Subject: Parcel drones for our city routes

We run medical and spare-parts deliveries between fixed pads in two cities. We want an electric delivery quadcopter with a cargo box below it, 100 a year. We fly the machines, repair them ourselves and pay for every broken part.

Each must carry 4 kg, in parcels up to 350 x 280 x 280 mm, for 30 minutes with a fifth of the charge left. A loaded hover may draw 1,800 W. We already own the batteries: 12-cell lithium packs, 44.4 V, 30 Ah, 90 A steady, 94 x 180 x 127 mm under two lifting straps, 4.6 kg, with an AS150U socket.

Our pads leave a clear square of 1.8 m for the machine with its propellers turning. Overnight it goes into a locker 1.2 m square and 800 mm high. Ready to fly without cargo, it should weigh no more than 14 kg. It lands on concrete at up to 0.5 m/s and flies in steady rain.

One person must be able to change battery and cargo in two minutes without tools. The cargo has to stay on if power is lost, yet come off a dead machine. The machine must know that the cargo is secured before it takes off. Because we fly over streets, it also needs a way to come down slowly that depends on neither the rotors nor the main battery.

We are aiming at 10,000 euros each, without the battery. We understand that you have a general workshop for metal, sheet and plastics, with printing and assembly, and the usual outside suppliers for castings, forgings, mouldings, composites, extrusions, springs, rubber, electronics and finishing.

# The design

**1. Loads from the brief**

Machines of this class weigh about 11 kg without cargo. The pieces here add up to roughly 13.0 kg, so I size for 17.0 kg at take-off.

- Hover: 17.0 x 9.81 / 4 = 42 N a rotor.
- Full thrust: 72 N a rotor.
- Landing: I assume six times the weight, 17.0 x 9.81 x 6 = 1,000 N, until a drop test gives a better figure.

**2. Four large rotors inside 1.8 m**

Six rotors in the same square could be about 600 mm across. Their discs total 1.70 m². Four of 750 mm give 1.77 m², with two fewer drives to buy and repair. Four cannot hold attitude after losing one, so the independent descent has to cover that case.

The motors hang below the arm tips. This leaves the tops free for satellite antennas at the rear and radio antennas at the front, with no blade above them. The arms rise 8 degrees, which costs 1 percent of the lift.

**3. Direct drive**

A geared motor would be smaller, but its gears would wear at the operator's expense. An 80 x 10 mm stator and a 42-pole rotor drive each propeller directly. Hover needs 1.4 N m at 2,740 rpm, against 1.6 N m rated. Full thrust needs 2.4 N m at 3,600 rpm, against 2.8 N m peak.

Two 6901 bearings sit 14 mm apart between centres. In forward flight the two-blade propeller rocks the motor with an estimated 5 N m, or 5 / 0.014 = 360 N on each bearing. Their static rating is about 1.4 kN. The same rocking bends the motor mount, so its deck and wall are 6 mm thick with 3 mm fillets.

**4. Arms that fold without play**

Rigid arms leave the machine 1.4 m square even with the blades parked at 45 degrees, too big for the locker. A plain hinge would fit, but its play would reach the rotor. Here a collar with an M40 x 1.5 thread draws the hinged knuckle face to face onto the root's fork. The 5 mm pivot screws float in 5.5 mm holes, so they carry no flight load.

The arm tube is 28.575 x 0.8 mm aluminium 6061. Where it leaves the knuckle the moment is 72 N x 0.325 m = 23.4 N m. With a section modulus of 471 mm³ that is 50 MPa, against about 275 MPa at yield and 95 MPa in fatigue.

**5. A frame of two plates, and what the price decides**

An arm's moment about its root screws is 72 x 0.418 = 30 N m. Two 3 mm plates, 43 mm apart between their middles, take it as 700 N of push and pull. The power board lies in the gap.

Carbon plates and tubes would be lighter. The price and the cost of spares decide for phenolic laminate and drawn aluminium tube in stock sizes.

**6. Battery and parachute side by side**

The descent device is a bought 18 kg parachute with its own cell. Standing on the bar that holds the pack down, its canister would reach 817 mm, above the locker's 800 mm. It therefore stands ahead of the pack, and the machine is 702 mm high. Its bridle pulls on two eye bolts tied through both plates.

The pack sits in a padded tray under a bar with one thumb screw. Two finger catches hold the lid, which lifts off over the parachute's separate cap.

The pod is injection moulded in PA6. At 100 a year its tool pays back only over several years and spares. The lid, rear panel, cowls and antenna covers are printed in PA12 and need no tools.

**7. A box that slides, and a latch that fails shut**

The box is folded and welded from 0.8 mm PP sheet. Three ribs stiffen the floor, and two aluminium bearers carry the walls to the hanger. The space inside is about 404 x 323 mm in length and height, and the door's opening is 320 mm wide.

A small, dense parcel could stand between two ribs, on the thin floor alone. A PP board of 386 x 320 x 3 mm therefore lies over all three ribs, welded to them through slots. In the assumed landing 4 kg press with 235 N. Midway in the 106 mm between two ribs, a parcel 51 mm long causes 235 x (0.106 / 4 - 0.051 / 8) = 4.7 N m. A strip 100 mm wide takes it at 31 MPa, and PP yields at about 30 MPa. The board weighs about 0.33 kg.

Its ends reach 51 mm past the outer ribs. A parcel standing there bends the same strip with 235 x 0.051 / 2 = 6.0 N m, or 40 MPa, which is too much. The board must therefore be 4 mm thick, for 18 MPa between ribs and 22 MPa at the ends. On the middle of one rib the parcel, 100 mm wide, causes 235 x (0.344 / 4 - 0.1 / 8) = 17 N m. Over about 500 mm³ that is 35 MPa, so the ribs must be 25 mm high instead of 15, for 18 MPa.

Runners on the box slide into a carrier from the rear. A sprung pawl drops behind a striker only when the box is home. A keel holds the pawl up until then, so its switch cannot report "shut" early. The pawl's tip is an arc about its pivot, so a pull on the box cannot lift it. The servo needs 0.2 N m and is rated at 0.33 N m. A thumb tab does the same without power.

**8. Legs that spring**

The struts splay 16 degrees and pass the box's upper edges with about 14 mm to spare. Each leg takes 500 N in the assumed landing.

- Strut, 25.4 x 0.9 mm: 500 x 0.117 = 59 N m, over 410 mm³ = 143 MPa.
- Skid, 20.637 x 0.8 mm: 250 x 0.186 = 47 N m, over 238 mm³ = 195 MPa.

Both are aluminium 7075-T6, which yields at about 500 MPa. The feet hold the tees 6 mm off the ground. The skid ends bend about 3 mm, so in an even landing the tees stay clear. On one leg first, stress and bend may double: the tubes hold, but the tee touches down, and its strength there has to be worked out.

**9. Power and leads**

Hover draws 1,800 / 44.4 = 41 A. Four motor outlets on the power board feed a speed controller on each mount. Leads run inside the arms, with slack in the frame and the tubes for folding. The motor rails have no fuses, because one blown fuse would drop the machine.

**10. Making**

- Turned or milled aluminium: roots, knuckles, collars, mounts, motor bases, bells, leg brackets.
- Sawn tube: arms, struts, skids.
- Routed laminate: both plates.
- Laser-cut and bent sheet: carrier and bearers in aluminium, box panels and floor board in PP.
- Printed PA12: frame walls, lid, cap, cowls, covers, tray, tees, hanger, latch bracket.
- Turned steel: motor shafts, flux rings.
- Etched and soldered: power board.
- Moulded: pod, rubber feet.
- Bought: propellers, stators, magnets, bearings, controllers, avionics, sensors, antennas, servo, parachute, fasteners.

**11. Assembly and service**

1. Fit spacers, power board, carrier and latch to the lower plate.
2. Add leg brackets and finished arms, and plug in the arm leads.
3. Add the frame walls and close with the upper plate.
4. Fit legs, pod, avionics, tray and parachute.
5. Fit battery, cap, lid and propellers, then slide in the box.

A propeller comes off with four screws. A motor comes off with four more, once cowl, controller and thermal pad are away. An arm parts at its collar and two pivot screws, but its plugs are reached only with the pod off.

**12. Check against the brief**

- 4 kg payload: lift met, 4 x 72 N x cos 8° = 285 N against 167 N at 17.0 kg. The box's strength is to be tested, also with a small, dense parcel on the floor board. In the assumed landing such a parcel would overload the board, or a single rib, until the board is 4 mm thick and the ribs are 25 mm high.
- Parcel size: met, 404 x 320 x 323 mm clear above the floor board, and still 312 mm high with the stronger floor.
- 30 minutes: 1,332 Wh x 0.8 / 1,800 W = 35 minutes; to be tested.
- 1,800 W hover: to be tested. The shafts take 4 x 1.4 N m x 287 rad/s = 1,600 W, which leaves only 200 W for losses and avionics. Motors and controllers must therefore reach 90 percent together. Their losses have to be worked out before release; if they are higher, the stator must grow.
- Customer's pack: fits. All four rotors at full thrust draw about 97 A, above its steady 90 A, and the brief gives no burst rating. The flight controller must cap the total at 90 A unless the buyer confirms more for the pack and its protection board.
- 1.8 m square: met, 1.61 m.
- Locker: met, about 1.0 m square with arms folded and blades turned along the sides, and 702 mm high.
- 14 kg: roughly 13.0 kg by the sum of the pieces; to be weighed.
- Landing at 0.5 m/s: to be tested. The box hangs only 20 mm above the ground, and at six times the load its floor may sag by most of that, while the skids give 3 mm. The higher ribs are about three times as stiff; the sag left with them has to be worked out.
- Rain: to be tested. The pod is vented and drained, not sealed. The box's door faces the airstream on a bare jamb and needs a seal.
- Tool-free change: met. The two minutes are to be tested.
- Cargo held without power and released by hand: met.
- Cargo sensed as secured: missed in part. The switch shows a box that is not fully home, but it also reads "shut" with no box at all. The door's latches have no switch. The crew must check both. That is not enough: contacts between carrier and hanger must close a loop through a switch at each door latch's tongue, and take-off must be blocked unless loop and pawl switch both report "shut". Where contacts and switches sit, and how they stay dry, has to be worked out.
- Independent descent: missed. The parachute has its own cell, but its trigger lead comes from the flight controller, which dies with the main battery. The trigger therefore needs a fall sensor on the parachute's cell that also cuts the motors, whose blades could catch the lines. It must arm only in flight, or it could fire at the crew, and stay armed without main power. How it tells flight from handling, and how its cut-off reaches the power board, has to be worked out. Whether it then fires when the main battery fails is to be tested. The maker must state its sinking speed at 17.0 kg.
- 100 a year: met by these processes; only the pod and feet need moulds.
- Price: not costed. Laminate, stock tube and printed covers serve it; the pod's tool works against it. A costed parts list must settle it before release.

One more weak spot: the blade tips pass about 30 mm above the corners of the box's roof. Noise and lost lift there are to be tested.

Still missing from the model below:

- the parachute's fall sensor, with its motor cut-off
- the cargo loop
- the box's 4 mm floor board and 25 mm ribs
- the door's seal
- the 90 A cap

All five hold up its release.

design.py (build123d, millimetres) builds the pieces and their assembly, and ends with product, the parts list, where each made piece names the folder of its shop programs. Part 1 of 4:

FILE: design.py
"""Delivery quadcopter: four pusher rotors on folding arms, a battery pod, and a cargo box on a latched carrier."""

import functools
import math

from build123d import *


CLEAR = {3: 3.4, 4: 4.5}  # clearance holes by thread
PITCH = {3: 0.5, 4: 0.7, 5: 0.8}
PILOT = 2.3  # for a 2.9 tapping screw in PA12

FRAME_Z = 475  # middle of the frame above the ground
PLATE_T, PLATE_GAP = 3, 40
STUB_W, STUB_END, WAIST_R = 42, 201, 165  # each of the four stubs, and the hollow between two of them
WAIST_CENTRE = (WAIST_R + STUB_W / 2) * math.sqrt(2)
WAIST = WAIST_CENTRE - WAIST_R
ARM_ANGLES = (-45, 45, 135, 225)
LEG_ANGLES = (-90, 90)
WALL_T, WALL_INSET, PEG_D, PEG_INSET = 1.5, 0.5, 3, 5
PEG_ANGLES = (9, 32)  # from the middle of a waist
SPACER_D = 6
TRAY_SCREWS = [(x, y) for x in (-38, 38) for y in (-70, 70)]
END_SPACERS = [(x, y) for x in (-84, 84) for y in (-26, 26)]
ISOLATORS = [(x, y) for x in (-76, 76) for y in (-57, 57)]  # close to the carrier's sides; the pod's screws stand above them
ISOLATOR_HOLE, PRESS_NUT_HOLE, PLATE_NUT_HOLE = 9.5, 5.4, 6.4
CABLE_WAY = (-72, 24, 38)  # x, length and width of the opening from the frame into the pod
GROMMET_X, GROMMET_HOLE = 70, 12
ACCESS, ACCESS_R = (96, 108), 30  # the power board comes out tilted through this opening
DECK_SEAL = (1, 8, 9.5)  # margin, width and free height of the foam round that opening
FRAME_VENTS, FRAME_VENT_D = [(x, y) for x in (-25, 0, 25) for y in (-25, 0, 25)], 12  # under the power board, out of the rain
ANCHORS = [(66, y) for y in (-32, 32)]  # the parachute's bridle is bolted through both plates

# ---- Arm root and folding joint. The collar is a screw sleeve that draws the knuckle onto the fork's tips
ROOT_R, DIHEDRAL = 205, 8
ROOT_W, ROOT_BACK, ROOT_WEB, ROOT_SLAB, ROOT_FILLET = 36, 37, 6, 5, 5
ROOT_SCREWS = [(x, y) for x in (-31, -14) for y in (-12, 12)]
ROOT_HOLE, ROOT_HOLE_X = 18, -22.5
ROOT_DOWELS, DOWEL_D, DOWEL_HOLE, ROOT_DOWEL_L = [(ROOT_HOLE_X, y) for y in (-14, 14)], 3, 2.98, 8
CABLE_HOLE = 19.5  # in root and knuckle; with its bush in, it passes an XT60 plug
FORK_D, FORK_PITCH, FORK_IN, FORK_THREAD = 40, 1.5, 13, 14  # M40 x 1.5 over both tines; half the gap between them
SHOULDER, FOLD = 20, 90  # from the pivot to the knuckle's face, and the radius of the fork's corner
PIVOT_D, PIVOT_L, PIVOT_THREAD, PIVOT_Y = 5, 6, 5, 6  # shoulder screw 5 x 6, M4
PIVOT_HOLE, PIVOT_SEAT = 5.5, 10  # the screws float in the fork, so that the collar can seat the knuckle's face
CHEEK_OUT, CHEEK_IN, CHEEK_HALF_W, CHEEK_R, CHEEK_STOP = FORK_IN - 0.05, 7, 14, 6, 4
THROAT = CHEEK_HALF_W - PIVOT_Y  # folded, the cheeks' edges lie on the fork's floor
KNUCKLE_D, KNUCKLE_FLOOR, KNUCKLE_WAIST, KNUCKLE_FLANGE, KNUCKLE_END = 38.2, 3, 31.5, 7, 62
O_RING, O_RING_GROOVE, O_RING_W = (34, 2), 35, 2.5  # its friction keeps the collar from backing off
O_RING_X, KNUCKLE_PIN_X = KNUCKLE_END - KNUCKLE_FLANGE / 2, 42
COLLAR_D, COLLAR_BORE, COLLAR_START, COLLAR_LIP, COLLAR_MOUTH, COLLAR_THREAD, COLLAR_TURNS = 44, 38.4, 8, 2.5, 31.75, 15, 9
COLLAR_END, COLLAR_TRAVEL = KNUCKLE_END + COLLAR_LIP, COLLAR_TURNS * FORK_PITCH
COLLAR_STOP_D, COLLAR_STOP_T = 35, 3  # a ring on the tube keeps the unscrewed collar over its O-ring
GROOVE_D, GROOVE_W, GROOVE_PITCH = 40.4, 5, 7
GROOVES = [COLLAR_START + COLLAR_THREAD + 3 + i * GROOVE_PITCH for i in range(5)]

# ---- Arm and motor mount; z = 0 is the face between mount and motor
ARM_L, BOND = 387, 0.1
TUBE_D, TUBE_WALL = 28.575, 0.8
TUBE_Z = 33
SLEEVE_D, SLEEVE_END, HEAD_OUT, HEAD_IN, HEAD_HOLE = 32, -103, -41, -35, 25
HEAD_FILLET, HEAD_HEEL = 3, 5  # the rotor bends the wall twice a turn, so it blends into deck and sleeve; its heel is chamfered
TUBE_START = SHOULDER + KNUCKLE_FLOOR
TUBE_L = ARM_L + HEAD_OUT - TUBE_START
DECK_T, DECK_W, DECK_END, DECK_HOLE, DECK_CORNER = 6, 40, 25, 25, 6
DECK_FLARE, DECK_BLEND, DECK_NOSE = (-26, -18), 7, (6, 2.5, 2)  # where it widens; its hollow corners; half widths and corner of its nose
SPIGOT_D, SPIGOT_H = 27, 1.5  # the motor's recess
SPIGOT = (SPIGOT_D - 0.06, SPIGOT_H - 0.2)
CLAMP_PLAY = 0.04
LUG_W, LUG_BLEND, SLIT_W, SAW_D = 14, 7.5, 1.6, 50  # the lugs of a split clamp
LUG_END, LUG_TOP, LUG_SCREW_Z, LUG_SCREWS = -81, TUBE_Z + 25.5, TUBE_Z + 21.8, (-98, -86)
SLIT_END, SLIT_Z, RIDGE_Z = -84, TUBE_Z + 12.3, TUBE_Z + SLEEVE_D / 2 + 0.1
MOUNT_PIN_X, KEY_PIN_D, KEY_PIN_L = -62, 3, 4  # a pin at each end clocks the tube, and stops flush with its bore
MOTOR_PCD, MOTOR_CSK = 40, 9.2
ESC_SCREW_X, ESC_SIZE, ESC_EAR, PAD_GAP, THERMAL_PAD = 22, (36, 36, 14), 4, 0.8, 1
COWL_T, COWL_R, COWL_TOP, COWL_TOP_R = 1.2, 50.5, 54, 45
HOOD_END = -55
COWL_SCREWS, COWL_SCREW_Z, COWL_SCREW_HOLE = (0, 120, 240), 4.5, 2.4
MAST_X, MAST_D, MAST_TOP, MAST_SPIGOT = 32, 40, 57, (36, 5)
LAMP_Z, LAMP_D = 44, 14
SMA_D, SMA_L = 6.35, 12  # SMA, 1/4-36: roof and nut leave 7.6 for the plug
GNSS_COVER, RADIO_COVER, COVER_T = (54, 54), (42, 24, 112), 1.2

# ---- Motor: a 36-slot, 42-pole outrunner, 100 rpm/V
BAND_D, BAND_H, BAND_T, FLANGE_T = 104, 8, 1.3, 1.6
BEARING_BORE, BEARING_D, BEARING_W = 12, 24, 6  # 6901
BEARING_TOP, BEARING_GAP, SHOULDER_HOLE = -3.5, 8, 21
PRELOAD_WASHER = (15.6, 12.8, 0.2, 0.9)  # outside, bore, sheet and working height: 20 N
BEARING_LOW = BEARING_TOP - 2 * BEARING_W - BEARING_GAP
CIRCLIP_GROOVE, CIRCLIP_SLOT, CIRCLIP_T = 25.2, 1.3, 1.2  # DIN 472 24 x 1.2
NOSE_D, NOSE_END = 28, -27
STATOR_D, STATOR_BORE, STATOR_H, STATOR_TOP, SLOTS, POLES = 80, 58, 10, -6.5, 36, 42
STATOR_LOW, OVERHANG = STATOR_TOP - STATOR_H, 3
SPOKE_W, WINDOW_RADII, WINDOW_CORNER = 8, (14.5, 27.3), 3.5
VENT_R, VENT_W, VENT_SWEEP, VENTS = 37.5, 11, 18, 8
BELL_D, RING_BORE, MAGNET_BORE, RING_TOP, RING_END = 88, 85, 81, -5.5, -21
BELL_LIP, BELL_BORE, BELL_RIM, BELL_FLOOR = 4, 82.5, -27, BEARING_LOW - BEARING_GAP
HUB_D, HUB_ROOT, HUB_END = 30, -35, -47
BELL_SPOKES, BELL_SPOKE_W, BELL_WINDOW = 6, 6, (18, 39)
SHAFT_D, SHAFT_TOP, SHAFT_HEAD, SHAFT_HOLLOW = BEARING_BORE - 0.01, BEARING_TOP + PRELOAD_WASHER[3], (15, 2), (7.5, 35)
SHAFT_MOUTH, SHAFT_TAP, SHAFT_SEAT = 5.8, 12, HUB_END + SHAFT_HEAD[1] + 0.1
PILOT_D, PILOT_END = 10, HUB_END - 8
PROP_PCD, PROP_HOLE, PROP_TAP, PROP_DRILL = 22, 3.2, 10, 12.5

# ---- Propeller, 750 x 250, of carbon/epoxy and balanced by its maker
PROP_HUB_D, PROP_HUB_H, CONING, BLADE_LAND, BLADE_LEAD = 32, 10, 2.5, 0.8, 0.42
BLADE = [  # radius, chord in plan, angle, thickness
    (8, 24, 0, 4.3), (20, 25, 3, 4.3), (34, 29, 11, 4.3), (50, 37, 19, 4.3), (68, 50, 22.5, 4.3), (88, 61, 22.5, 4.2),
    (110, 66, 20, 3.9), (136, 65, 16.5, 3.7), (166, 61, 13.5, 3.4), (200, 55, 11.3, 3.1), (236, 48, 9.6, 2.8),
    (272, 41, 8.3, 2.5), (304, 34, 7.5, 2.2), (332, 28, 6.8, 1.9), (352, 23, 6.4, 1.6), (366, 18, 6.2, 1.4), (375, 11, 6, 1.2)]
PROP_PLATE_T, PROP_PLATE_HOLE = 2.28, 10
PROP_ANGLES = (48, -48, -40, -40)  # each blade from its arm
PROP_SPIN = (1, -1, 1, -1)  # 1: anticlockwise from above

# ---- Legs
TRACK, SKID_Z, SKID_L, SPLAY = 610, 19, 452, 16
SKID_D, SKID_WALL, STRUT_D, STRUT_WALL = 20.637, 0.8, 25.4, 0.9
STRUT_FOOT, SOCKET_MOUTH, STRUT_TOP, SOCKET_TOP = 12, 426, 466, 469  # along the strut from the skid's axis
BRACKET_W, BRACKET_BACK, BRACKET_SLAB, BRACKET_WEB, BRACKET_FLANGE = 30, 29, 5, 2.5, 2
BRACKET_SCREWS = [(x, y) for x in (-23.5, -7) for y in (-9.5, 9.5)]
SOCKET_LUG, SOCKET_SCREW_U, SOCKET_SCREWS, SOCKET_VENT = 24, 20, (SOCKET_MOUTH + 9, SOCKET_MOUTH + 33), 21
TEE_L, TEE_D, TEE_NECK, TEE_TOP, TEE_BOLT = 46, 26, 31, 72, (19, 18)
TEE_GUSSET, TEE_RING_BORE = 48, STRUT_D + 0.2  # the slit ends with the gusset; above it a closed ring takes the skid's moment
FOOT_D, FOOT_L, POST_D, POST_X, POST_TOP = 26, 36, 22, 11, 63
SOLE_R, SOLE_SPAN = 8, (-32, -2)  # the soles hold the tees 6 clear of the ground, so that the skids spring
SIGHT_AT, SIGHT_D, SIGHT_L = (-33, 0, 40), 16, 22  # camera and rangefinder look straight down from the tees, past the box
LEAD_AT, LEAD_HOLE = 95, 9.5  # their leads enter the struts here

# ---- Pod; z = 0 is its underside
POD_Z, POD_REAR, POD_FRONT, POD_W, POD_T = 505, -143, 178, 236, 1.4  # the outline is the lid's
POD_REAR_R, POD_FRONT_R, POD_BOTTOM_R, POD_SEAM, POD_DRAFT = 25, 58, 10, 161, 0.6
POD_FEET = POD_Z - FRAME_Z - PLATE_GAP / 2 - PLATE_T
BOSS_D, BOSS_Z, BOSS_H = 86, 94, 1
SPRUE_D = 3  # its stub stays under the floor
NOSE_RIBS = (-16, 16)  # they take the parachute's recoil to the frame
WALL_IN, SKIRT, RIM, SKIRT_H = 2.3, 4.7, 5.9, 6  # insets of the pod's wall at the seam, and of both sides of the lid's skirt
GASKET_T, GASKET_SQUEEZE, LID_T = 3, 1, 1.2
DRAINS, DRAIN_D, KERB = [(x, s * y) for x, y in ((142, 38), (-122, 16)) for s in (-1, 1)], 4, 3  # the kerb keeps water out of the cable way
GUTTER_Y, GUTTER_HOLE = 101, 7  # the legs' leads come up beside the battery
LID_Z, LID_H, LID_INSETS = POD_SEAM + GASKET_T - GASKET_SQUEEZE, 34, (16, 26, 58)  # rear, side, front
CATCH_X, CATCH_Z, CATCH_WINDOW, BEZEL, BEZEL_H = 8, 167, (30, 16), (85, 22), 0.8
CATCH_W, CATCH_T, CATCH_BARB, CATCH_FOOT = 26, 2.5, 2, (114, 130)
CATCH_Y = POD_W / 2 - RIM - 0.5
PANEL_W, PANEL_H, PANEL_T, PANEL_Z = 184, 142, 1.2, 85
PANEL_WINDOW, PANEL_WINDOW_Y = (66, 120), 42  # two of them in the pod's wall
LOUVRE, LOUVRES = (54, 4, 4), range(-50, 10, 10)  # length, opening and overhang; their heights
PANEL_SCREWS = [(y, z) for y in (-84, 84) for z in (-63, 63)]
BUTTONS = [(-58, 42), (-26, 42)]  # power and motor safety
EYE_Z, EYE_LENS, EYE_PITCH, EYE_SEAT, EYE_BODY, EYE_HOLE = 144, 8, 10, 43, (14, 26, 14), 13
EYE_OUT, EYE_UP = 12, 10  # degrees from straight ahead: a field of 25 misses the masts and the blades
CHUTE_X, CHUTE_D, CHUTE_H, CHUTE_EAR, CHUTE_RIM = 110, 90, 168, 5, (0.7, 2)
BRIDLE_NOTCH, ANCHOR_EYE = (5, 16), (9, 3.5)  # in the canister's mouth; bore and wire of an eye bolt
CAP_LUGS, CAP_LUG_W, CAP_ROOM = 3, 16, 0.6  # between its lugs the skirt has room to flatten
BATTERY, STRAP = (94, 180, 127), (70, 18, 26, 66)  # span, width, height and place of its two lifting straps
PAD_SIZE, PAD_T, PAD_CORNER, PAD_HOLE = (60, 24), 6, 2, (7, 9)  # place and size of the hole that bares a tray screw
BAY = (BATTERY[0] + 2 * PAD_T, BATTERY[1] + 2 * PAD_T)  # the side pads guide the pack without gripping it
TRAY_T, TRAY_FLOOR, TRAY_H, PAD_GIVE = 1.6, 3, 64, 1
BATTERY_Z = TRAY_FLOOR + PAD_T - PAD_GIVE
BAR_Z = BATTERY_Z + BATTERY[2] + PAD_T - PAD_GIVE
BAR_W, BAR_T, BAR_TONGUE, POST_AT = 24, 2.28, 12, BAY[0] / 2 + 5  # the tongue goes under a bridge on the front post
SOCKET_AT = 30  # the battery's socket, across the pod
MODULE_BOSS, MODULE_EAR = 5, 3
COMPUTER, COMPUTER_AT = (90, 70, 22), (-52, 70)
RECEIVER, GNSS_AT, RADIO_AT = (60, 34, 14), (32, 85), (72, 85)
CONTROLLER, CONTROLLER_AT, CONTROLLER_PAD = (44, 70, 20), (-105, 66), 10

# ---- Power board
BOARD_W, BOARD_CORNER, BOARD_T, BOARD_LIFT = 104, 29, 1.6, 10
BOARD_HOLES = [(x, y) for x in (-44, 44) for y in (-19, 19)]
BOARD_Z = FRAME_Z - PLATE_GAP / 2 + BOARD_LIFT
OUTLET_R, OUTLET_PITCH = 44, 7.2  # XT60
INLET_X, INLET_PITCH, TERMINAL, TERMINAL_PINS, LUG_T = -34, 19, (10, 6), 4.43, 1.6  # two M5 screw terminals: side and height
INLETS = [(INLET_X, s * INLET_PITCH / 2) for s in (1, -1)]  # plus, minus
SIGNAL_AT = [(11, -46), (11, 46), (-11, 46), (-11, -46)]  # JST XH sockets: one for each arm, and the four below
HARNESS_AT, PANEL_AT, SERVO_AT, SENSE_AT = (0, 36), (0, -36), (47, 6), (47, -6)
SOCKET_H = 7

# ---- Cargo carrier and latch
ISOLATOR_D, ISOLATOR_T, SLEEVE = 16, 4, (8, 10)
CARRIER_Z = FRAME_Z - PLATE_GAP / 2 - PLATE_T / 2 - SLEEVE[1] / 2  # top of the carrier
CARRIER_L, CARRIER_W, CARRIER_H, CARRIER_LIP, CARRIER_T, CARRIER_BEND = 180, 140, 66, 14, 1.21, 1.5
CARRIER_TOP_WINDOWS = [(0, -38, 68, 44), (0, 46, 68, 28), (GROMMET_X, 0, 24, 30)]  # x, y, length, width; the sheet stays whole round the isolators
CARRIER_SIDE_WINDOWS = [(x, -46, 44, 20) for x in (-56, 0, 56)]
LATCH_AT = (-60, 0, 408)  # the pawl's pivot
LATCH_TOP, LATCH_FLANGE = CARRIER_Z - CARRIER_T - LATCH_AT[2], 3
LATCH_SCREWS = [(-18, -6), (-18, 15), (80, -6), (80, 15)]
PAWL_T, PAWL_R, PAWL_BACK, PAWL_TAIL, PAWL_PIN, PAWL_SPRING_X = 4.76, 61, 5, -24, (42, -7), 20
PAWL_FACE, PAWL_LIFT, PAWL_BORE = 2.6, 15, 4.03
PAWL_THUMB = (-52, -36, 6)  # a tab behind the carrier frees the box without power
SPRING_D, SPRING_WIRE, SPRING_COILS, SPRING_FITTED, SPRING_FREE = 7.2, 0.7, 5, 13, 16
SERVO_PIVOT, SERVO_FACE, HORN_REST, LATCH_TURN = (52, 1), 22, 257, 65
SERVO_HOLES = [(x, y) for x in (-34.85, 14.65) for y in (-5, 5)]  # standard hobby servo
SWITCH_X, SWITCH_PRESSED, SWITCH_SETTING, SWITCH_PLATE = -22.5, 8, 1.2, 3  # subminiature microswitch 20 x 10, set up or down in slots
STRIKER, STRIKER_X = (12, 10, 18), 0.8  # its face stands 1 ahead of the pawl's tip
KEEL_T, KEEL_END, KEEL_RAMP = 3, 175, 20  # holds the pawl up, and its switch open, until the box is home
RAIL_PLAY = (1, 0.8)  # each side, and in height
RUNNER_NOSE, RUNNER_LEAD = 82, (16, 8, 5)  # the lead-in's length, and what it catches sideways and in height
LIP_STOPS = [(86, y) for y in (-62, 62)]  # screws that shut the rails' front ends

BOX_L, BOX_W, BOX_H, BOX_Z, BOX_T, BOX_BEND, BOX_SEAM = 426, 350, 358, 20, 0.8, 2, 0.2
PAYLOAD, BOX_TRAVEL = 4, 270  # kg; the slide out of the carrier
BOX_DRAIN, BOX_DRAIN_D = (-190, 32), 10
BOX_FLANGE, DOOR_GAP, DOOR_SWING = 16, 1, 100
LINER_T, LINER_HOLE, JAMB_T, JAMB_W = 0.5, 30, 2, 14  # a liner closes the door into a box section, which shuts on a jamb
RIBS, RIB_L, RIB_W, RIB_H, RIB_FOOT, RIB_T, RIB_BEND = (-130, 0, 130), 344, 24, 15, 9, 1.2, 1.2
FLOOR_BOARD, FLOOR_SLOT = (386, 320, 3), (30, 6)  # the board on the ribs, and the slots it is welded through
HINGE_T, HINGE_BEND, HINGE_LEG, HINGE_L = 0.5, 1, 14, 316
TURN_LATCHES, TONGUE_REACH = [(-145, z) for z in (45, BOX_H - 45)], 26
TONGUE_BACK = BOX_FLANGE + JAMB_T + 2.1
HANGER_BOLTS = [(x, y) for x in (-80, 80) for y in (-38, 38)]
HANGER_T = 2.5
BEARER_L, BEARER_W, BEARER_H, BEARER_T, BEARER_BEND = 344, 20, 15, 0.76, 1
BEARER_TIP = 5  # its legs are deepest between the bolts, and taper to this at the box's walls

LOW = (Align.CENTER, Align.CENTER, Align.MIN)
HIGH = (Align.CENTER, Align.CENTER, Align.MAX)
CUT = Mode.SUBTRACT


def polar(r, angle):
    return r * math.cos(math.radians(angle)), r * math.sin(math.radians(angle))


def turned(point, angle):
    c, s = polar(1, angle)
    return point[0] * c - point[1] * s, point[0] * s + point[1] * c


def outline(points, plane=Plane.XY):
    """A polygon through (x, y) or (x, y, corner radius)."""
    with BuildSketch(plane) as shape:
        Polygon(*[p[:2] for p in points], align=None)
        for p in points:
            if len(p) > 2:
                fillet(shape.vertices().sort_by_distance(p[:2])[0], p[2])
    return shape.sketch


def spin(profile, mode=Mode.ADD):
    """Revolves a half section (radius, z) about Z."""
    revolve(outline(profile, Plane.XZ), Axis.Z, mode=mode)


def block(xs, ys, zs, mode=Mode.ADD):
    with Locations(tuple(sum(v) / 2 for v in (xs, ys, zs))):
        Box(*[abs(v[1] - v[0]) for v in (xs, ys, zs)], mode=mode)


def rod(at, way, d, length, mode=Mode.ADD):
    with Locations(Plane(at, z_dir=way).location):
        Cylinder(d / 2, length, align=LOW, mode=mode)


def ring(outer, inner, height):
    with BuildPart() as part:
        Cylinder(outer / 2, height, align=LOW)
        Cylinder(inner / 2, height, align=LOW, mode=CUT)
    return part.part


def tube_profile(outer, inner, length, edge=0.3):
    r, b = outer / 2, inner / 2
    return [(b + edge, 0), (r - edge, 0), (r, edge), (r, length - edge), (r - edge, length), (b, length), (b, edge)]


def square(pcd, start=45):
    return [polar(pcd / 2, start + 90 * i) for i in range(4)]


# ================================================================ centre frame

def pegs(side):
    """Where the walls' pegs stand along the waist that faces this way."""
    return [turned((WAIST_CENTRE - x, s * y), side) for s in (-1, 1) for x, y in (polar(WAIST_R + PEG_INSET, a) for a in PEG_ANGLES)]


def plate_outline():
    half = STUB_W / 2
    corners = [(STUB_END, -half, 4), (STUB_END, half, 4)]
    with BuildSketch() as shape:
        with BuildLine():
            for angle in ARM_ANGLES:
                blend = WAIST_CENTRE / math.sqrt(2)
                Polyline(*[turned(p, angle) for p in [(blend, -half), *corners, (blend, half)]])
                ThreePointArc(turned((blend, half), angle), polar(WAIST, angle + 45), turned((blend, -half), angle + 90))
        make_face()
        fillet([v for v in shape.vertices() if math.hypot(v.X, v.Y) > STUB_END], 4)
    return shape.sketch


def at_roots(spots):
    return [turned((ROOT_R + x, y), a) for a in ARM_ANGLES for x, y in spots]


PLATE_SCREWS = at_roots(ROOT_SCREWS) + [turned((WAIST + x, y), a) for a in LEG_ANGLES for x, y in BRACKET_SCREWS]


def plate_holes(upper):
    """Hole centres by diameter."""
    holes = {CLEAR[4]: PLATE_SCREWS + ANCHORS, PEG_D + 0.3: [p for side in range(0, 360, 90) for p in pegs(side)], CLEAR[3]: TRAY_SCREWS + END_SPACERS}
    if upper:
        holes[PLATE_NUT_HOLE] = ISOLATORS
    else:
        holes[CLEAR[3]] = holes[CLEAR[3]] + BOARD_HOLES
        holes[DOWEL_D + 0.1] = at_roots(ROOT_DOWELS)
        for d, places in ((ISOLATOR_HOLE, ISOLATORS), (GROMMET_HOLE, [(GROMMET_X, 0)]), (FRAME_VENT_D, FRAME_VENTS)):
            holes[d] = holes.get(d, []) + places
    return holes


def upper_windows():
    with BuildSketch() as shape:
        RectangleRounded(*ACCESS, ACCESS_R)
        with Locations((CABLE_WAY[0], 0)):
            RectangleRounded(*CABLE_WAY[1:], 8)
    return shape.sketch


def frame_plate(upper):
    with BuildPart() as plate:
        extrude(plate_outline(), PLATE_T)
        for d, places in plate_holes(upper).items():
            with Locations(*places):
                Cylinder(d / 2, PLATE_T, align=LOW, mode=CUT)
        if upper:
            extrude(upper_windows(), PLATE_T, mode=CUT)
    return plate.part


def make_lower_plate():
    return frame_plate(False)


def make_upper_plate():
    return frame_plate(True)


def frame_wall(start):
    """The wall along the +X waist from y = start outward, about the middle of that waist."""
    centre, outer = (WAIST_R, 0), WAIST_R + WALL_INSET
    run = STUB_END - 1 - WAIST_CENTRE / math.sqrt(2)
    spots = [(x - WAIST, y) for x, y in pegs(0) if y > start]
    with BuildPart() as wall:
        with BuildSketch():
            with Locations(centre):
                Circle(outer + WALL_T)
                Circle(outer, mode=CUT)
            Polygon(centre, (-WAIST_R, 2 * WAIST_R), (-WAIST_R, -2 * WAIST_R), align=None, mode=Mode.INTERSECT)
            for s in (-1, 1):
                x, y = polar(outer + WALL_T / 2, 45)
                with Locations(Location((WAIST_R - x, s * y, 0), (0, 0, s * 45))):
                    Rectangle(run, WALL_T, align=(Align.MIN, Align.CENTER))
            with Locations((0, start)):
                Rectangle(4 * WAIST_R, 4 * WAIST_R, align=(Align.CENTER, Align.MIN), mode=Mode.INTERSECT)
            with Locations(*spots):
                Circle(PEG_INSET - WALL_INSET - 0.7)
        extrude(amount=PLATE_GAP / 2, both=True)
        with Locations(*spots):
            Cylinder(PEG_D / 2, PLATE_GAP + 2 * PLATE_T - 0.6)
        chamfer(wall.edges().group_by(Axis.Z)[0] + wall.edges().group_by(Axis.Z)[-1], 0.4)
    return wall.part


def make_end_wall():
    return frame_wall(-WAIST_R)


def make_side_wall():
    return frame_wall(BRACKET_W / 2 + 0.5)


# ================================================================ arm root and fold

def root_side(stub=0):
    """The root seen along Y: two slabs between the plates, and a web whose face leans back with the arm; stub is the blank of the fork."""
    top, slab, lean = PLATE_GAP / 2, PLATE_GAP / 2 - ROOT_SLAB, math.tan(math.radians(DIHEDRAL))
    blank = [turned((stub, s * math.hypot(top, top * lean)), DIHEDRAL) for s in (-1, 1)] if stub else []
    return outline([(-ROOT_BACK, top), (-ROOT_BACK, slab), (-ROOT_WEB, slab, ROOT_FILLET), (-ROOT_WEB, -slab, ROOT_FILLET), (-ROOT_BACK, -slab),
                    (-ROOT_BACK, -top), (top * lean, -top), *blank, (-top * lean, top, 12) if stub else (-top * lean, top)], Plane.XZ)


FORK = Rot(0, -DIHEDRAL, 0) * Pos(THROAT, 0, 0)  # the arm's frame within the root's
FORK_PROFILE = [(FORK_D / 2 - 0.8, SHOULDER), (FORK_D / 2, SHOULDER - 0.8), (FORK_D / 2, -THROAT)]
PIVOT_TOP = CHEEK_OUT + PIVOT_L


def spin_along(profile, place=Pos()):
    """Revolves a half section (radius, x) about the X axis of that place."""
    add(revolve(outline([(x, r) for r, x in profile]), Axis.X, mode=Mode.PRIVATE).moved(place))


def make_arm_root():
    with BuildPart() as root:
        spin_along([(0, SHOULDER), *FORK_PROFILE, (0, -THROAT)], FORK)  # M40 x 1.5
        with Locations(FORK):
            block((-THROAT, SHOULDER), (-FORK_D, FORK_D), (-FORK_IN, FORK_IN), CUT)
        with BuildSketch(Plane(FORK)):
            with Locations((0, PIVOT_Y)):
                Rectangle(2 * SHOULDER, 2 * SHOULDER, align=Align.MIN)
                Circle(SHOULDER, mode=CUT)
                Circle(PIVOT_HOLE / 2)
        extrude(amount=FORK_D, both=True, mode=CUT)
        extrude(root_side(), ROOT_W / 2, both=True)
        with Locations(FORK):
            for s in (-1, 1):
                rod((0, PIVOT_Y, s * (PIVOT_TOP - 0.1)), (0, 0, s), PIVOT_SEAT, 3, CUT)
            rod((-THROAT, 0, 0), (-1, 0, 0), CABLE_HOLE, ROOT_WEB + 6, CUT)
        with Locations(*ROOT_SCREWS):
            Cylinder(4 / 2, PLATE_GAP, mode=CUT)  # M4
        with Locations((ROOT_HOLE_X, 0)):
            Cylinder(ROOT_HOLE / 2, PLATE_GAP, mode=CUT)
        with Locations(*ROOT_DOWELS):
            Cylinder(DOWEL_HOLE / 2, PLATE_GAP / 2, align=HIGH, mode=CUT)
    return root.part


def cheek_outline():
    """Round about the pivot; its straight edge is the stop for the folded arm."""
    pivot, corners = Vector(0, PIVOT_Y), [(CHEEK_STOP, CHEEK_HALF_W), (SHOULDER, CHEEK_HALF_W), (SHOULDER, -CHEEK_HALF_W), (SHOULDER - 8, -CHEEK_HALF_W)]

    def tangent(corner, side):
        way = Vector(corner) - pivot
        return pivot + Vector(polar(CHEEK_R, math.degrees(math.atan2(way.Y, way.X) + side * math.acos(CHEEK_R / way.length))))

    with BuildSketch() as shape:
        with BuildLine():
            Polyline(tangent(corners[0], 1), *corners, tangent(corners[-1], -1))
            ThreePointArc(tangent(corners[-1], -1), (-CHEEK_R, PIVOT_Y), tangent(corners[0], 1))
        make_face()
    return shape.sketch


SOCKET_BORE = TUBE_D + 2 * BOND
KNUCKLE_OUTSIDE = [(KNUCKLE_D / 2 - 0.5, KNUCKLE_END), (KNUCKLE_D / 2, KNUCKLE_END - 0.5), (KNUCKLE_D / 2, SHOULDER)]
KNUCKLE_SOCKET = [(SOCKET_BORE / 2 + 0.5, KNUCKLE_END), (SOCKET_BORE / 2, KNUCKLE_END - 0.5), (SOCKET_BORE / 2, TUBE_START)]
WAIST_SPAN, O_RING_SPAN = (TUBE_START, KNUCKLE_END - KNUCKLE_FLANGE), (O_RING_X - O_RING_W / 2, O_RING_X + O_RING_W / 2)


def groove(span, d):
    """Round the X axis, down to this diameter."""
    revolve(outline([(span[0], d / 2), (span[1], d / 2), (span[1], d), (span[0], d)]), Axis.X, mode=CUT)


def make_knuckle():
    with BuildPart() as knuckle:
        spin_along([*KNUCKLE_OUTSIDE, (CABLE_HOLE / 2, SHOULDER), (CABLE_HOLE / 2, TUBE_START), *KNUCKLE_SOCKET[::-1]])
        groove(WAIST_SPAN, KNUCKLE_WAIST)
        groove(O_RING_SPAN, O_RING_GROOVE)
        for z in (CHEEK_IN, -CHEEK_OUT):
            extrude(cheek_outline().moved(Pos(0, 0, z)), CHEEK_OUT - CHEEK_IN, dir=(0, 0, 1))
        with Locations((0, PIVOT_Y)):
            Cylinder(4 / 2, KNUCKLE_D, mode=CUT)  # M4
        rod((KNUCKLE_PIN_X, 0, 0), (0, 1, 0), KEY_PIN_D, KNUCKLE_D, CUT)
    return knuckle.part


COLLAR_OUTSIDE = [(COLLAR_D / 2 - 0.4, COLLAR_START), (COLLAR_D / 2, COLLAR_START + 0.4), (COLLAR_D / 2, COLLAR_END - 1), (COLLAR_D / 2 - 1, COLLAR_END)]


def make_collar():
    end = COLLAR_START + COLLAR_THREAD
    with BuildPart() as collar:
        spin_along([*COLLAR_OUTSIDE, (COLLAR_MOUTH / 2, COLLAR_END), (COLLAR_MOUTH / 2, KNUCKLE_END), (COLLAR_BORE / 2, KNUCKLE_END), (COLLAR_BORE / 2, end),
                    (FORK_D / 2, end), (FORK_D / 2, COLLAR_START)])  # M40 x 1.5, under a knurled band
        for x in GROOVES:
            groove((x, x + GROOVE_W), GROOVE_D)
    return collar.part


def make_collar_stop():
    return ring(COLLAR_STOP_D, TUBE_D + BOND, COLLAR_STOP_T)


TUBE_PINS = (KNUCKLE_PIN_X - TUBE_START, TUBE_L + MOUNT_PIN_X - HEAD_OUT)


def make_arm_tube():
    with BuildPart() as tube:
        rod((0, 0, 0), (1, 0, 0), TUBE_D, TUBE_L)
        rod((0, 0, 0), (1, 0, 0), TUBE_D - 2 * TUBE_WALL, TUBE_L, CUT)
        for x in TUBE_PINS:
            rod((x, 0, 0), (0, 1, 0), KEY_PIN_D, TUBE_D, CUT)
    return tube.part


# ================================================================ motor mount and cowl

def clamp_section(r, top, plane, back=0):
    """A ring's outside with the lugs of its split clamp toward +Y; back squares off the other side."""
    half = LUG_W / 2
    y = math.sqrt((r + LUG_BLEND) ** 2 - (half + LUG_BLEND) ** 2)
    f = r / (r + LUG_BLEND)
    x0, y0 = (half + LUG_BLEND) * f, y * f
    with BuildSketch(plane) as shape:
        with BuildLine():
            Polyline((half, y), (half, top), (-half, top), (-half, y))
            RadiusArc((x0, y0), (half, y), LUG_BLEND)
            RadiusArc((-half, y), (-x0, y0), LUG_BLEND)
            if back:
                RadiusArc((x0, y0), (r, 0), r)
                RadiusArc((-r, 0), (-x0, y0), r)
                Polyline((r, 0), (r, -back), (-r, -back), (-r, 0))
            else:
                ThreePointArc((x0, y0), (0, -r), (-x0, y0))
        make_face()
    return shape.sketch


def along_arm(x, z=TUBE_Z):
    return Plane((x, 0, z), x_dir=(0, 1, 0), z_dir=(1, 0, 0))


def sleeve_section():
    return clamp_section(SLEEVE_D / 2, LUG_TOP - TUBE_Z, along_arm(SLEEVE_END))


def head_section():
    """The wall between sleeve and deck."""
    return clamp_section(SLEEVE_D / 2, LUG_TOP - TUBE_Z, along_arm(HEAD_OUT), TUBE_Z)


def deck_outline(back=HEAD_IN):
    """A neck as wide as the wall, a square under the motor's screws, and a nose for the controller's outer screw."""
    half, (root, tip, corner) = DECK_W / 2, DECK_NOSE
    side = [(back, SLEEVE_D / 2), (DECK_FLARE[0], SLEEVE_D / 2, DECK_BLEND), (DECK_FLARE[1], half, DECK_CORNER), (half, half, DECK_CORNER),
            (half, root, DECK_BLEND), (DECK_END, tip, corner)]
    return outline([(x, -y, *r) for x, y, *r in side] + side[::-1])


def sleeve_blend():
    """Between sleeve and wall; it runs out at the wall's sides."""
    r, start = SLEEVE_D / 2, HEAD_OUT - HEAD_FILLET
    with BuildPart() as blend:
        with BuildSketch(Plane.XZ):
            with Locations((start, TUBE_Z + r + HEAD_FILLET)):
                Rectangle(HEAD_FILLET, r, align=(Align.MIN, Align.MAX))
                Circle(HEAD_FILLET, mode=CUT)
        revolve(axis=Axis((0, 0, TUBE_Z), (1, 0, 0)))
        block((start, HEAD_OUT), (-r, r), (0, TUBE_Z), Mode.INTERSECT)
    return blend.part


def make_motor_mount():
    with BuildPart() as mount:
        extrude(sleeve_section(), HEAD_OUT - SLEEVE_END, dir=(1, 0, 0))
        extrude(head_section(), HEAD_IN - HEAD_OUT, dir=(1, 0, 0))
        block((LUG_END, HEAD_IN), (-DECK_W, DECK_W), (RIDGE_Z, LUG_TOP + 1), CUT)
        extrude(deck_outline(), DECK_T)
        fillet(mount.edges().filter_by(Axis.Y).sort_by_distance((HEAD_IN, 0, DECK_T))[0], HEAD_FILLET)
        chamfer(mount.edges().filter_by(Axis.Y).sort_by_distance((HEAD_OUT, 0, 0))[0], HEAD_HEEL)
        add(sleeve_blend())
        Cylinder(SPIGOT[0] / 2, SPIGOT[1], align=HIGH)
        rod((SLEEVE_END, 0, TUBE_Z), (1, 0, 0), TUBE_D + CLAMP_PLAY, HEAD_OUT - SLEEVE_END, CUT)
        with Locations(along_arm(SLEEVE_END).location):
            Cone((TUBE_D + CLAMP_PLAY) / 2 + 0.5, TUBE_D / 2 - 0.5, 1, align=LOW, mode=CUT)
        rod((HEAD_OUT, 0, TUBE_Z), (1, 0, 0), HEAD_HOLE, HEAD_IN - HEAD_OUT, CUT)
        with BuildSketch(Plane.XZ):
            with Locations((SLIT_END - SAW_D / 2, SLIT_Z + SAW_D / 2)):
                SlotCenterToCenter(SAW_D, SAW_D)
        extrude(amount=SLIT_W / 2, both=True, mode=CUT)
        for x in LUG_SCREWS:
            rod((x, 0, LUG_SCREW_Z), (0, 1, 0), CLEAR[3], LUG_W, CUT)
            rod((x, 0, LUG_SCREW_Z), (0, -1, 0), 3, LUG_W, CUT)  # M3
        rod((MOUNT_PIN_X, 0, TUBE_Z), (0, 1, 0), KEY_PIN_D, SLEEVE_D, CUT)
        Cylinder(DECK_HOLE / 2, 4 * DECK_T, mode=CUT)
        with Locations(*[(x, y, DECK_T) for x, y in square(MOTOR_PCD)]):
            CounterSinkHole(CLEAR[4] / 2, MOTOR_CSK / 2, 2 * DECK_T, 90)
        with Locations((-ESC_SCREW_X, 0), (ESC_SCREW_X, 0)):
            Cylinder(3 / 2, 4 * DECK_T, mode=CUT)  # M3
    return mount.part


def hood_section(r):
    with BuildSketch(along_arm(HOOD_END)) as shape:
        with BuildLine():
            Polyline((r, 0), (r, BAND_H + 0.3 - TUBE_Z), (-r, BAND_H + 0.3 - TUBE_Z), (-r, 0))
            ThreePointArc((r, 0), (0, r), (-r, 0))
        make_face()
    return shape.sketch


def make_cowl():
    dome = lambda t: [(0, 0), (COWL_R - t, 0), (COWL_R - t, BAND_H + 1), (COWL_TOP_R - t, COWL_TOP - t, 13 - t), (0, COWL_TOP - t)]
    mast = lambda t: [(0, 12 + t), (MAST_D / 2 - 5 - t, 12 + t), (MAST_D / 2 - t, 32), (MAST_D / 2 - t, MAST_TOP - 2 * t), (0, MAST_TOP - 2 * t)]
    inside = SLEEVE_D / 2 + 2
    lamp_face = MAST_X + MAST_D / 2 + 1
    with BuildPart() as cowl:
        spin(dome(0))
        add(revolve(outline(mast(0), Plane.XZ), Axis.Z, mode=Mode.PRIVATE).moved(Pos(MAST_X, 0, 0)))
        extrude(hood_section(inside + COWL_T), 30, dir=(1, 0, 0))
        rod((MAST_X, 0, LAMP_Z), (1, 0, 0), LAMP_D + 4, lamp_face - MAST_X)
        spin(dome(COWL_T), CUT)
        add(revolve(outline(mast(COWL_T), Plane.XZ), Axis.Z, mode=Mode.PRIVATE).moved(Pos(MAST_X, 0, 0)), mode=CUT)
        extrude(hood_section(inside), 24, dir=(1, 0, 0), mode=CUT)
        block((HOOD_END, 0), (-inside, inside), (0, TUBE_Z), CUT)
        with Locations((MAST_X, 0, MAST_TOP)):
            Cylinder(MAST_SPIGOT[0] / 2, MAST_SPIGOT[1], align=LOW)
            Cylinder(MAST_SPIGOT[0] / 2 - 1.5, MAST_SPIGOT[1], align=LOW, mode=CUT)
            Cylinder(SMA_D / 2 + 0.15, 10, mode=CUT)
        rod((MAST_X + 10, 0, LAMP_Z), (1, 0, 0), LAMP_D - 2 + 0.2, 20, CUT)
        for angle in COWL_SCREWS:
            with Locations(Rot(0, 0, angle)):
                rod((COWL_R - 0.5, 0, COWL_SCREW_Z), (-1, 0, 0), 6, 5.5)
                rod((COWL_R + 1, 0, COWL_SCREW_Z), (-1, 0, 0), 1.8, 8, CUT)
    return cowl.part


def antenna_cover(skin):
    """A cap over the mast's spigot; skin(t) is its outside, drawn in by t."""
    bore, deep = MAST_SPIGOT[0] / 2 + 0.15, MAST_SPIGOT[1] + 0.5
    with BuildPart() as cover:
        spin([(0, 0), (MAST_D / 2, 0), *skin(0)])
        spin([(0, 0), (bore + 0.4, 0), (bore, 0.4), (bore, deep), *skin(COVER_T)[1:]], CUT)
    return cover.part


def make_gnss_cover():
    d, h = GNSS_COVER
    return antenna_cover(lambda t: [(MAST_D / 2 + 1, 2), (d / 2 - t, 9 + t), (d / 2 - 1 - t, h - t, 4 - t), (0, h - t)])


def make_radio_cover():
    d, tip, h = RADIO_COVER
    return antenna_cover(lambda t: [(d / 2, 2), (d / 2 - t, 14), (tip / 2 - t, h - t, 8 - t), (0, h - t)])


# ================================================================ motor

def sector_windows(count, radii, spoke, corner, start):
    """The windows between straight spokes."""
    with BuildSketch() as shape:
        Circle(radii[1])
        Circle(radii[0], mode=CUT)
        with PolarLocations(0, count, start):
            Rectangle(2 * radii[1], spoke, align=(Align.MIN, Align.CENTER), mode=CUT)
        fillet(shape.vertices(), corner)
    return shape.sketch


def base_windows():
    return sector_windows(4, WINDOW_RADII, SPOKE_W, WINDOW_CORNER, 45)


def base_vents():
    with BuildSketch() as shape:
        for i in range(VENTS):
            with BuildLine(mode=Mode.PRIVATE) as path:
                CenterArc((0, 0), VENT_R, i * 360 / VENTS - VENT_SWEEP / 2, VENT_SWEEP)
            SlotArc(path.edges()[0], VENT_W)
    return shape.sketch


def bell_windows():
    return sector_windows(BELL_SPOKES, BELL_WINDOW, BELL_SPOKE_W, WINDOW_CORNER, 0)


BASE_UNDER = [(NOSE_D / 2 - 0.3, NOSE_END), (NOSE_D / 2, NOSE_END + 0.3), (NOSE_D / 2, STATOR_LOW), (STATOR_BORE / 2 - 0.53, STATOR_LOW),
              (STATOR_BORE / 2 - 0.03, STATOR_LOW + 0.5), (STATOR_BORE / 2 - 0.03, STATOR_TOP), (STATOR_BORE / 2 + 1, STATOR_TOP),
              (STATOR_BORE / 2 + 1, -FLANGE_T), (BAND_D / 2 - 0.5, -FLANGE_T), (BAND_D / 2, -FLANGE_T + 0.5), (BAND_D / 2, BAND_H)]
BASE_DISH = [(BAND_D / 2 - BAND_T, BAND_H), (BAND_D / 2 - BAND_T, 0), (SPIGOT_D / 2, 0), (SPIGOT_D / 2, -SPIGOT_H), (SHOULDER_HOLE / 2, -SPIGOT_H)]
BEARING_SEAT = BEARING_D - 0.02  # N7: tight to 85 C, and retaining compound holds beyond
BASE_BORE = [(BEARING_SEAT / 2 + 0.4, NOSE_END), (BEARING_SEAT / 2, NOSE_END + 0.4), (BEARING_SEAT / 2, BEARING_TOP), (SHOULDER_HOLE / 2, BEARING_TOP)]
CIRCLIP_SPAN = (BEARING_LOW - CIRCLIP_SLOT, BEARING_LOW)


def make_motor_base():
    with BuildPart() as base:
        spin([*BASE_UNDER, *BASE_DISH, *BASE_BORE[::-1]])
        rod((0, 0, CIRCLIP_SPAN[0]), (0, 0, 1), CIRCLIP_GROOVE, CIRCLIP_SLOT, CUT)
        extrude(base_windows(), STATOR_LOW, mode=CUT)
        extrude(base_vents(), -FLANGE_T, mode=CUT)
        with Locations(*square(MOTOR_PCD)):
            Cylinder(4 / 2, -STATOR_LOW, align=HIGH, mode=CUT)  # M4
        for angle in COWL_SCREWS:
            rod((*polar(BAND_D / 2 + 1, angle), COWL_SCREW_Z), (*polar(-1, angle), 0), COWL_SCREW_HOLE, 5, CUT)
    return base.part


BELL_SPIGOT = RING_BORE + 0.09
BELL_OUTSIDE = [(HUB_D / 2 - 0.5, HUB_END), (HUB_D / 2, HUB_END + 0.5), (HUB_D / 2, HUB_ROOT), (BELL_D / 2 - 1, BELL_RIM - 0.8), (BELL_D / 2, BELL_RIM + 0.5)]
BELL_LIP_SIDE = [(BELL_SPIGOT / 2 - 0.3, RING_END + BELL_LIP), (BELL_SPIGOT / 2, RING_END + BELL_LIP - 0.3), (BELL_SPIGOT / 2, RING_END), (BELL_D / 2, RING_END)]
BELL_HOLE = SHAFT_D - 0.03
BELL_INSIDE = [(BELL_BORE / 2, RING_END + BELL_LIP), (BELL_BORE / 2, BELL_RIM + 2), (BELL_BORE / 2 - 1, BELL_RIM + 1), (HUB_D / 2 + 1, BELL_FLOOR)]
BELL_RECESS = [(SHAFT_HEAD[0] / 2 + 0.1, HUB_END), (SHAFT_HEAD[0] / 2 + 0.1, SHAFT_SEAT), (BELL_HOLE / 2 + 0.5, SHAFT_SEAT), (BELL_HOLE / 2, SHAFT_SEAT + 0.5)]


def make_bell():
    with BuildPart() as bell:
        spin([*BELL_OUTSIDE, *BELL_LIP_SIDE[::-1], *BELL_INSIDE, (BELL_HOLE / 2, BELL_FLOOR), *BELL_RECESS[::-1]])
        extrude(bell_windows(), HUB_END, mode=CUT)
        for x, y in square(PROP_PCD):
            rod((x, y, HUB_END), (0, 0, 1), 3, PROP_TAP, CUT)  # M3
            rod((x, y, HUB_END), (0, 0, 1), 2.5, PROP_DRILL, CUT)
    return bell.part


def make_flux_ring():
    with BuildPart() as flux:
        spin(tube_profile(BELL_D, RING_BORE, RING_TOP - RING_END))
    return flux.part


SHAFT_JOURNAL = [(SHAFT_D / 2 - 0.5, SHAFT_TOP), (SHAFT_D / 2, SHAFT_TOP - 0.5), (SHAFT_D / 2, SHAFT_SEAT), (SHAFT_HEAD[0] / 2, SHAFT_SEAT)]
SHAFT_PILOT = [((PILOT_D - 0.05) / 2 - 0.4, PILOT_END), ((PILOT_D - 0.05) / 2, PILOT_END + 0.4), ((PILOT_D - 0.05) / 2, SHAFT_SEAT - SHAFT_HEAD[1]),
               (SHAFT_HEAD[0] / 2, SHAFT_SEAT - SHAFT_HEAD[1])]


def make_motor_shaft():
    """Its journal is ground to slide in the bearings, so that the wave washer alone sets their preload."""
    hollow, floor, core = SHAFT_HOLLOW[0] / 2, PILOT_END + SHAFT_HOLLOW[1], (5 - PITCH[5]) / 2
    point = (hollow - core) / math.tan(math.radians(59))
    with BuildPart() as shaft:
        spin([(2.5, SHAFT_TOP - 0.4), (SHAFT_MOUTH / 2, SHAFT_TOP), *SHAFT_JOURNAL, *SHAFT_PILOT[::-1], (hollow, PILOT_END), (hollow, floor),
              (core, floor + point), (core, SHAFT_TOP - SHAFT_TAP), (2.5, SHAFT_TOP - SHAFT_TAP)])  # M5 for the retainer
    return shaft.part


INNER_SPACER, OUTER_SPACER = (15, BEARING_BORE + 0.2), (BEARING_D - 0.15, SHOULDER_HOLE + 0.5)


def make_inner_spacer():
    return ring(*INNER_SPACER, BEARING_GAP)


def make_outer_spacer():
    return ring(*OUTER_SPACER, BEARING_GAP)


def stator_teeth():
    with BuildSketch() as shape:
        Circle(STATOR_BORE / 2 + 2)
        with PolarLocations(STATOR_BORE / 2, SLOTS):
            Rectangle((STATOR_D - STATOR_BORE) / 2 - 0.5, 2.2, align=(Align.MIN, Align.CENTER))
        with PolarLocations(STATOR_D / 2 - 0.6, SLOTS):
            Rectangle(1, 5.4)
        Circle(STATOR_BORE / 2, mode=CUT)
    return shape.sketch


def make_stator_core():
    with BuildPart() as core:
        extrude(stator_teeth(), STATOR_H)
    return core.part


def make_stator_winding():
    start, run = STATOR_BORE / 2 + 2.3, (STATOR_D - STATOR_BORE) / 2 - 3.7
    with BuildPart() as winding:
        with Locations((0, 0, STATOR_H + 1)):
            add(ring(2 * start + 2, 2 * start - 1, OVERHANG - 1))  # the links from coil to coil
        with PolarLocations(start, SLOTS):
            with Locations((run / 2, 0, STATOR_H / 2)):
                Box(run, 5, STATOR_H + 2 * OVERHANG - 1)
                Box(run, 2.2, STATOR_H, mode=CUT)
    return winding.part


def make_magnet_ring():
    with BuildPart() as magnets:
        add(ring(RING_BORE - 0.08, MAGNET_BORE, STATOR_H))
        with PolarLocations(MAGNET_BORE / 2, POLES):
            Box(3, 0.8, STATOR_H, align=LOW, mode=CUT)
    return magnets.part


# ================================================================ propeller

def blade_line(station, y):
    """Height of the blade's flat lower face at y."""
    r, _, angle, thick = station
    return max(r - PROP_HUB_D / 2, 0) * math.tan(math.radians(CONING)) + y * math.tan(math.radians(angle)) - thick / 2

def blade_section(station):
    """A flat-bottomed aerofoil, with a land at both edges."""
    r, chord, _, thick = station
    at = lambda s, rise: Vector(r, (BLADE_LEAD - s) * chord, blade_line(station, (BLADE_LEAD - s) * chord) + rise)
    back = [at(s, BLADE_LAND + h * (thick - BLADE_LAND)) for s, h in ((0, 0), (0.03, 0.95), (0.3, 1.5), (0.66, 0.85), (1, 0))]
    return Face(Wire([Edge.make_bezier(*back), Edge.make_line(back[-1], at(1, 0)), Edge.make_line(at(1, 0), at(0, 0)), Edge.make_line(at(0, 0), back[0])]))


@functools.cache
def propeller():
    """Turns anticlockwise from above."""
    with BuildPart() as prop:
        blade = loft([blade_section(s) for s in BLADE])
        add(blade.rotate(Axis.Z, 180))
        Cylinder(PROP_HUB_D / 2, PROP_HUB_H)
        Cylinder(PILOT_D / 2, 2 * PROP_HUB_H, mode=CUT)
        with Locations(*square(PROP_PCD)):
            Cylinder(PROP_HOLE / 2, 2 * PROP_HUB_H, mode=CUT)
    return prop.part


def make_left_propeller():
    return propeller()


def make_right_propeller():
    with BuildPart() as prop:
        add(propeller().mirror(Plane.XZ))
    return prop.part


def make_prop_plate():
    with BuildPart() as plate:
        with BuildSketch():
            Circle(PROP_HUB_D / 2 - 0.5)
            Circle(PROP_PLATE_HOLE / 2, mode=CUT)
            with Locations(*square(PROP_PCD)):
                Circle(CLEAR[3] / 2, mode=CUT)
        extrude(amount=PROP_PLATE_T)
    return plate.part


# ================================================================ legs

STRUT = Pos(TRACK / 2 - WAIST, 0, SKID_Z - FRAME_Z) * Rot(0, -SPLAY, 0)  # the strut's frame within the bracket's


def by_strut(u, s):
    p = (STRUT * Pos(u, 0, s)).position
    return p.X, p.Z


def bracket_side():
    top, back = PLATE_GAP / 2, -BRACKET_W / 2
    return outline([(-BRACKET_BACK, top), (-BRACKET_BACK, -top), (4, -top, 12), by_strut(back, SOCKET_MOUTH), by_strut(SOCKET_LUG, SOCKET_MOUTH),
                    by_strut(SOCKET_LUG, SOCKET_TOP), (*by_strut(back, SOCKET_TOP), 12), (4, top)], Plane.XZ)


def bracket_pocket():
    slab, back = PLATE_GAP / 2 - BRACKET_SLAB, -BRACKET_W / 2 - 0.5
    return outline([(-BRACKET_BACK - 14, slab), (-BRACKET_BACK - 14, -slab), (1, -slab, 8), (*by_strut(back, SOCKET_MOUTH + BRACKET_FLANGE), 5),
                    (*by_strut(back, SOCKET_TOP - BRACKET_FLANGE), 5), (9, slab, 8)], Plane.XZ)


def socket_section():
    """The strut's clamp, at its mouth."""
    return clamp_section(BRACKET_W / 2, SOCKET_LUG, Plane(STRUT * Pos(0, 0, SOCKET_MOUTH) * Rot(0, 0, -90)), BRACKET_W / 2)


BRACKET_HOLES = [(-12, 0, 18), (22, -6, 20), (47, -18, 20)]  # x, z, diameter


def make_leg_bracket():
    high, axis = SOCKET_TOP - SOCKET_MOUTH, Plane(STRUT).z_dir
    with BuildPart() as bracket:
        extrude(bracket_side(), BRACKET_W / 2, both=True)
        with Locations(STRUT):
            block((0, 2 * SOCKET_LUG), (-BRACKET_W, BRACKET_W), (SOCKET_MOUTH - 1, SOCKET_TOP + 1), CUT)
        add(extrude(socket_section(), high, dir=axis, mode=Mode.PRIVATE) & extrude(bracket_side(), BRACKET_W, both=True, mode=Mode.PRIVATE))
        for s in (-1, 1):
            extrude(bracket_pocket().moved(Pos(0, s * BRACKET_WEB / 2, 0)), BRACKET_W, dir=(0, s, 0), mode=CUT)
        for x, z, d in BRACKET_HOLES:
            rod((x, -BRACKET_W, z), (0, 1, 0), d, 2 * BRACKET_W, CUT)
        with Locations(STRUT):
            rod((0, 0, SOCKET_MOUTH), (0, 0, 1), STRUT_D + CLAMP_PLAY, STRUT_TOP - SOCKET_MOUTH, CUT)
            with Locations((0, 0, SOCKET_MOUTH)):
                Cone((STRUT_D + CLAMP_PLAY) / 2 + 0.5, STRUT_D / 2 - 0.5, 1, align=LOW, mode=CUT)
            rod((0, 0, SOCKET_MOUTH), (0, 0, 1), SOCKET_VENT, high + 5, CUT)
            block((0, 2 * SOCKET_LUG), (-SLIT_W / 2, SLIT_W / 2), (SOCKET_MOUTH - 1, SOCKET_TOP + 1), CUT)
            for s in SOCKET_SCREWS:
                rod((SOCKET_SCREW_U, 0, s), (0, 1, 0), CLEAR[3], LUG_W, CUT)
                rod((SOCKET_SCREW_U, 0, s), (0, -1, 0), 3, LUG_W, CUT)  # M3
        with Locations(*BRACKET_SCREWS):
            Cylinder(4 / 2, PLATE_GAP, mode=CUT)  # M4
    return bracket.part


def make_strut():
    with BuildPart() as strut:
        add(ring(STRUT_D, STRUT_D - 2 * STRUT_WALL, STRUT_TOP - STRUT_FOOT))
        rod((0, 0, LEAD_AT - STRUT_FOOT), (-1, 0, 0), LEAD_HOLE, STRUT_D, CUT)
    return strut.part


def make_skid():
    return ring(SKID_D, SKID_D - 2 * SKID_WALL, SKID_L)


SIGHT = Pos(*SIGHT_AT) * Rot(0, SPLAY, 0)  # upright, in the strut's frame


def make_tee():
    y, z = TEE_BOLT
    with BuildPart() as tee:
        rod((0, -TEE_L / 2, 0), (0, 1, 0), TEE_D, TEE_L)
        spin([(0, 0), (TEE_D / 2 - 1, 0), (TEE_NECK / 2, STRUT_FOOT), (TEE_NECK / 2, TEE_TOP - 4), (TEE_NECK / 2 - 1.5, TEE_TOP), (0, TEE_TOP)])
        extrude(outline([(-TEE_L / 2, 0), (TEE_L / 2, 0), (y + 6, z + 2, 6), (10, TEE_GUSSET), (-10, TEE_GUSSET), (-y - 6, z + 2, 6)], Plane.YZ), LUG_W / 2, both=True)
        with Locations(SIGHT):
            rod((0, 0, -1.5), (0, 0, 1), SIGHT_D + 3, 16)
            block((0, 24), (-2.5, 2.5), (-1.5, 14.5))
            rod((0, 0, 0), (0, 0, 1), SIGHT_D + 0.2, SIGHT_L, CUT)
            rod((0, 0, 0), (0, 0, -1), SIGHT_D - 3, 2, CUT)
        rod((0, -TEE_L, 0), (0, 1, 0), SKID_D + 0.06, 2 * TEE_L, CUT)
        spin([(0, 0), (STRUT_D / 2 - 4, 0), (STRUT_D / 2 - 4, STRUT_FOOT), (STRUT_D / 2 + 0.03, STRUT_FOOT), (STRUT_D / 2 + 0.03, TEE_GUSSET - 1), (STRUT_D / 2 + 0.5, TEE_GUSSET),
              (TEE_RING_BORE / 2, TEE_GUSSET + 1), (TEE_RING_BORE / 2, TEE_TOP - 0.5), (STRUT_D / 2 + 0.5, TEE_TOP), (0, TEE_TOP)], CUT)  # ring and clamp each have a lead-in
        with BuildSketch(Plane.XZ):
            with Locations((0, TEE_GUSSET / 2)):
                SlotOverall(TEE_GUSSET, SLIT_W, rotation=90)
        extrude(amount=TEE_L, both=True, mode=CUT)
        for s in (-1, 1):
            rod((-TEE_L, s * y, z), (1, 0, 0), CLEAR[4], 2 * TEE_L, CUT)
            for side in (-1, 1):
                rod((side * LUG_W / 2, s * y, z), (side, 0, 0), 9, 20, CUT)
    return tee.part


def foot_body():
    """About the skid's end, which points to +X."""
    r, end = FOOT_D / 2, POST_X + POST_D / 2 + 1
    with BuildPart() as foot:
        revolve(outline([(-FOOT_L, 0), (-FOOT_L, r - 1), (-FOOT_L + 3, r), (end, r, 5), (end, 0)]), Axis.X)
        add(revolve(outline([(0, 0), (POST_D / 2, 0), (POST_D / 2 - 0.7, POST_TOP, 4), (0, POST_TOP)], Plane.XZ), Axis.Z, mode=Mode.PRIVATE).moved(Pos(POST_X, 0, 0)))
        sole = outline([(SOLE_SPAN[0], 0), (SOLE_SPAN[0], SOLE_R, SOLE_R - 2), (SOLE_SPAN[1], SOLE_R, SOLE_R - 2), (SOLE_SPAN[1], 0)])
        add(revolve(sole, Axis.X, mode=Mode.PRIVATE).moved(Pos(0, 0, SOLE_R - SKID_Z)))
    return foot.part


def foot_socket(length=FOOT_L):
    with BuildPart() as core:
        rod((0, 0, 0), (-1, 0, 0), SKID_D + 0.1, length)
    return core.part
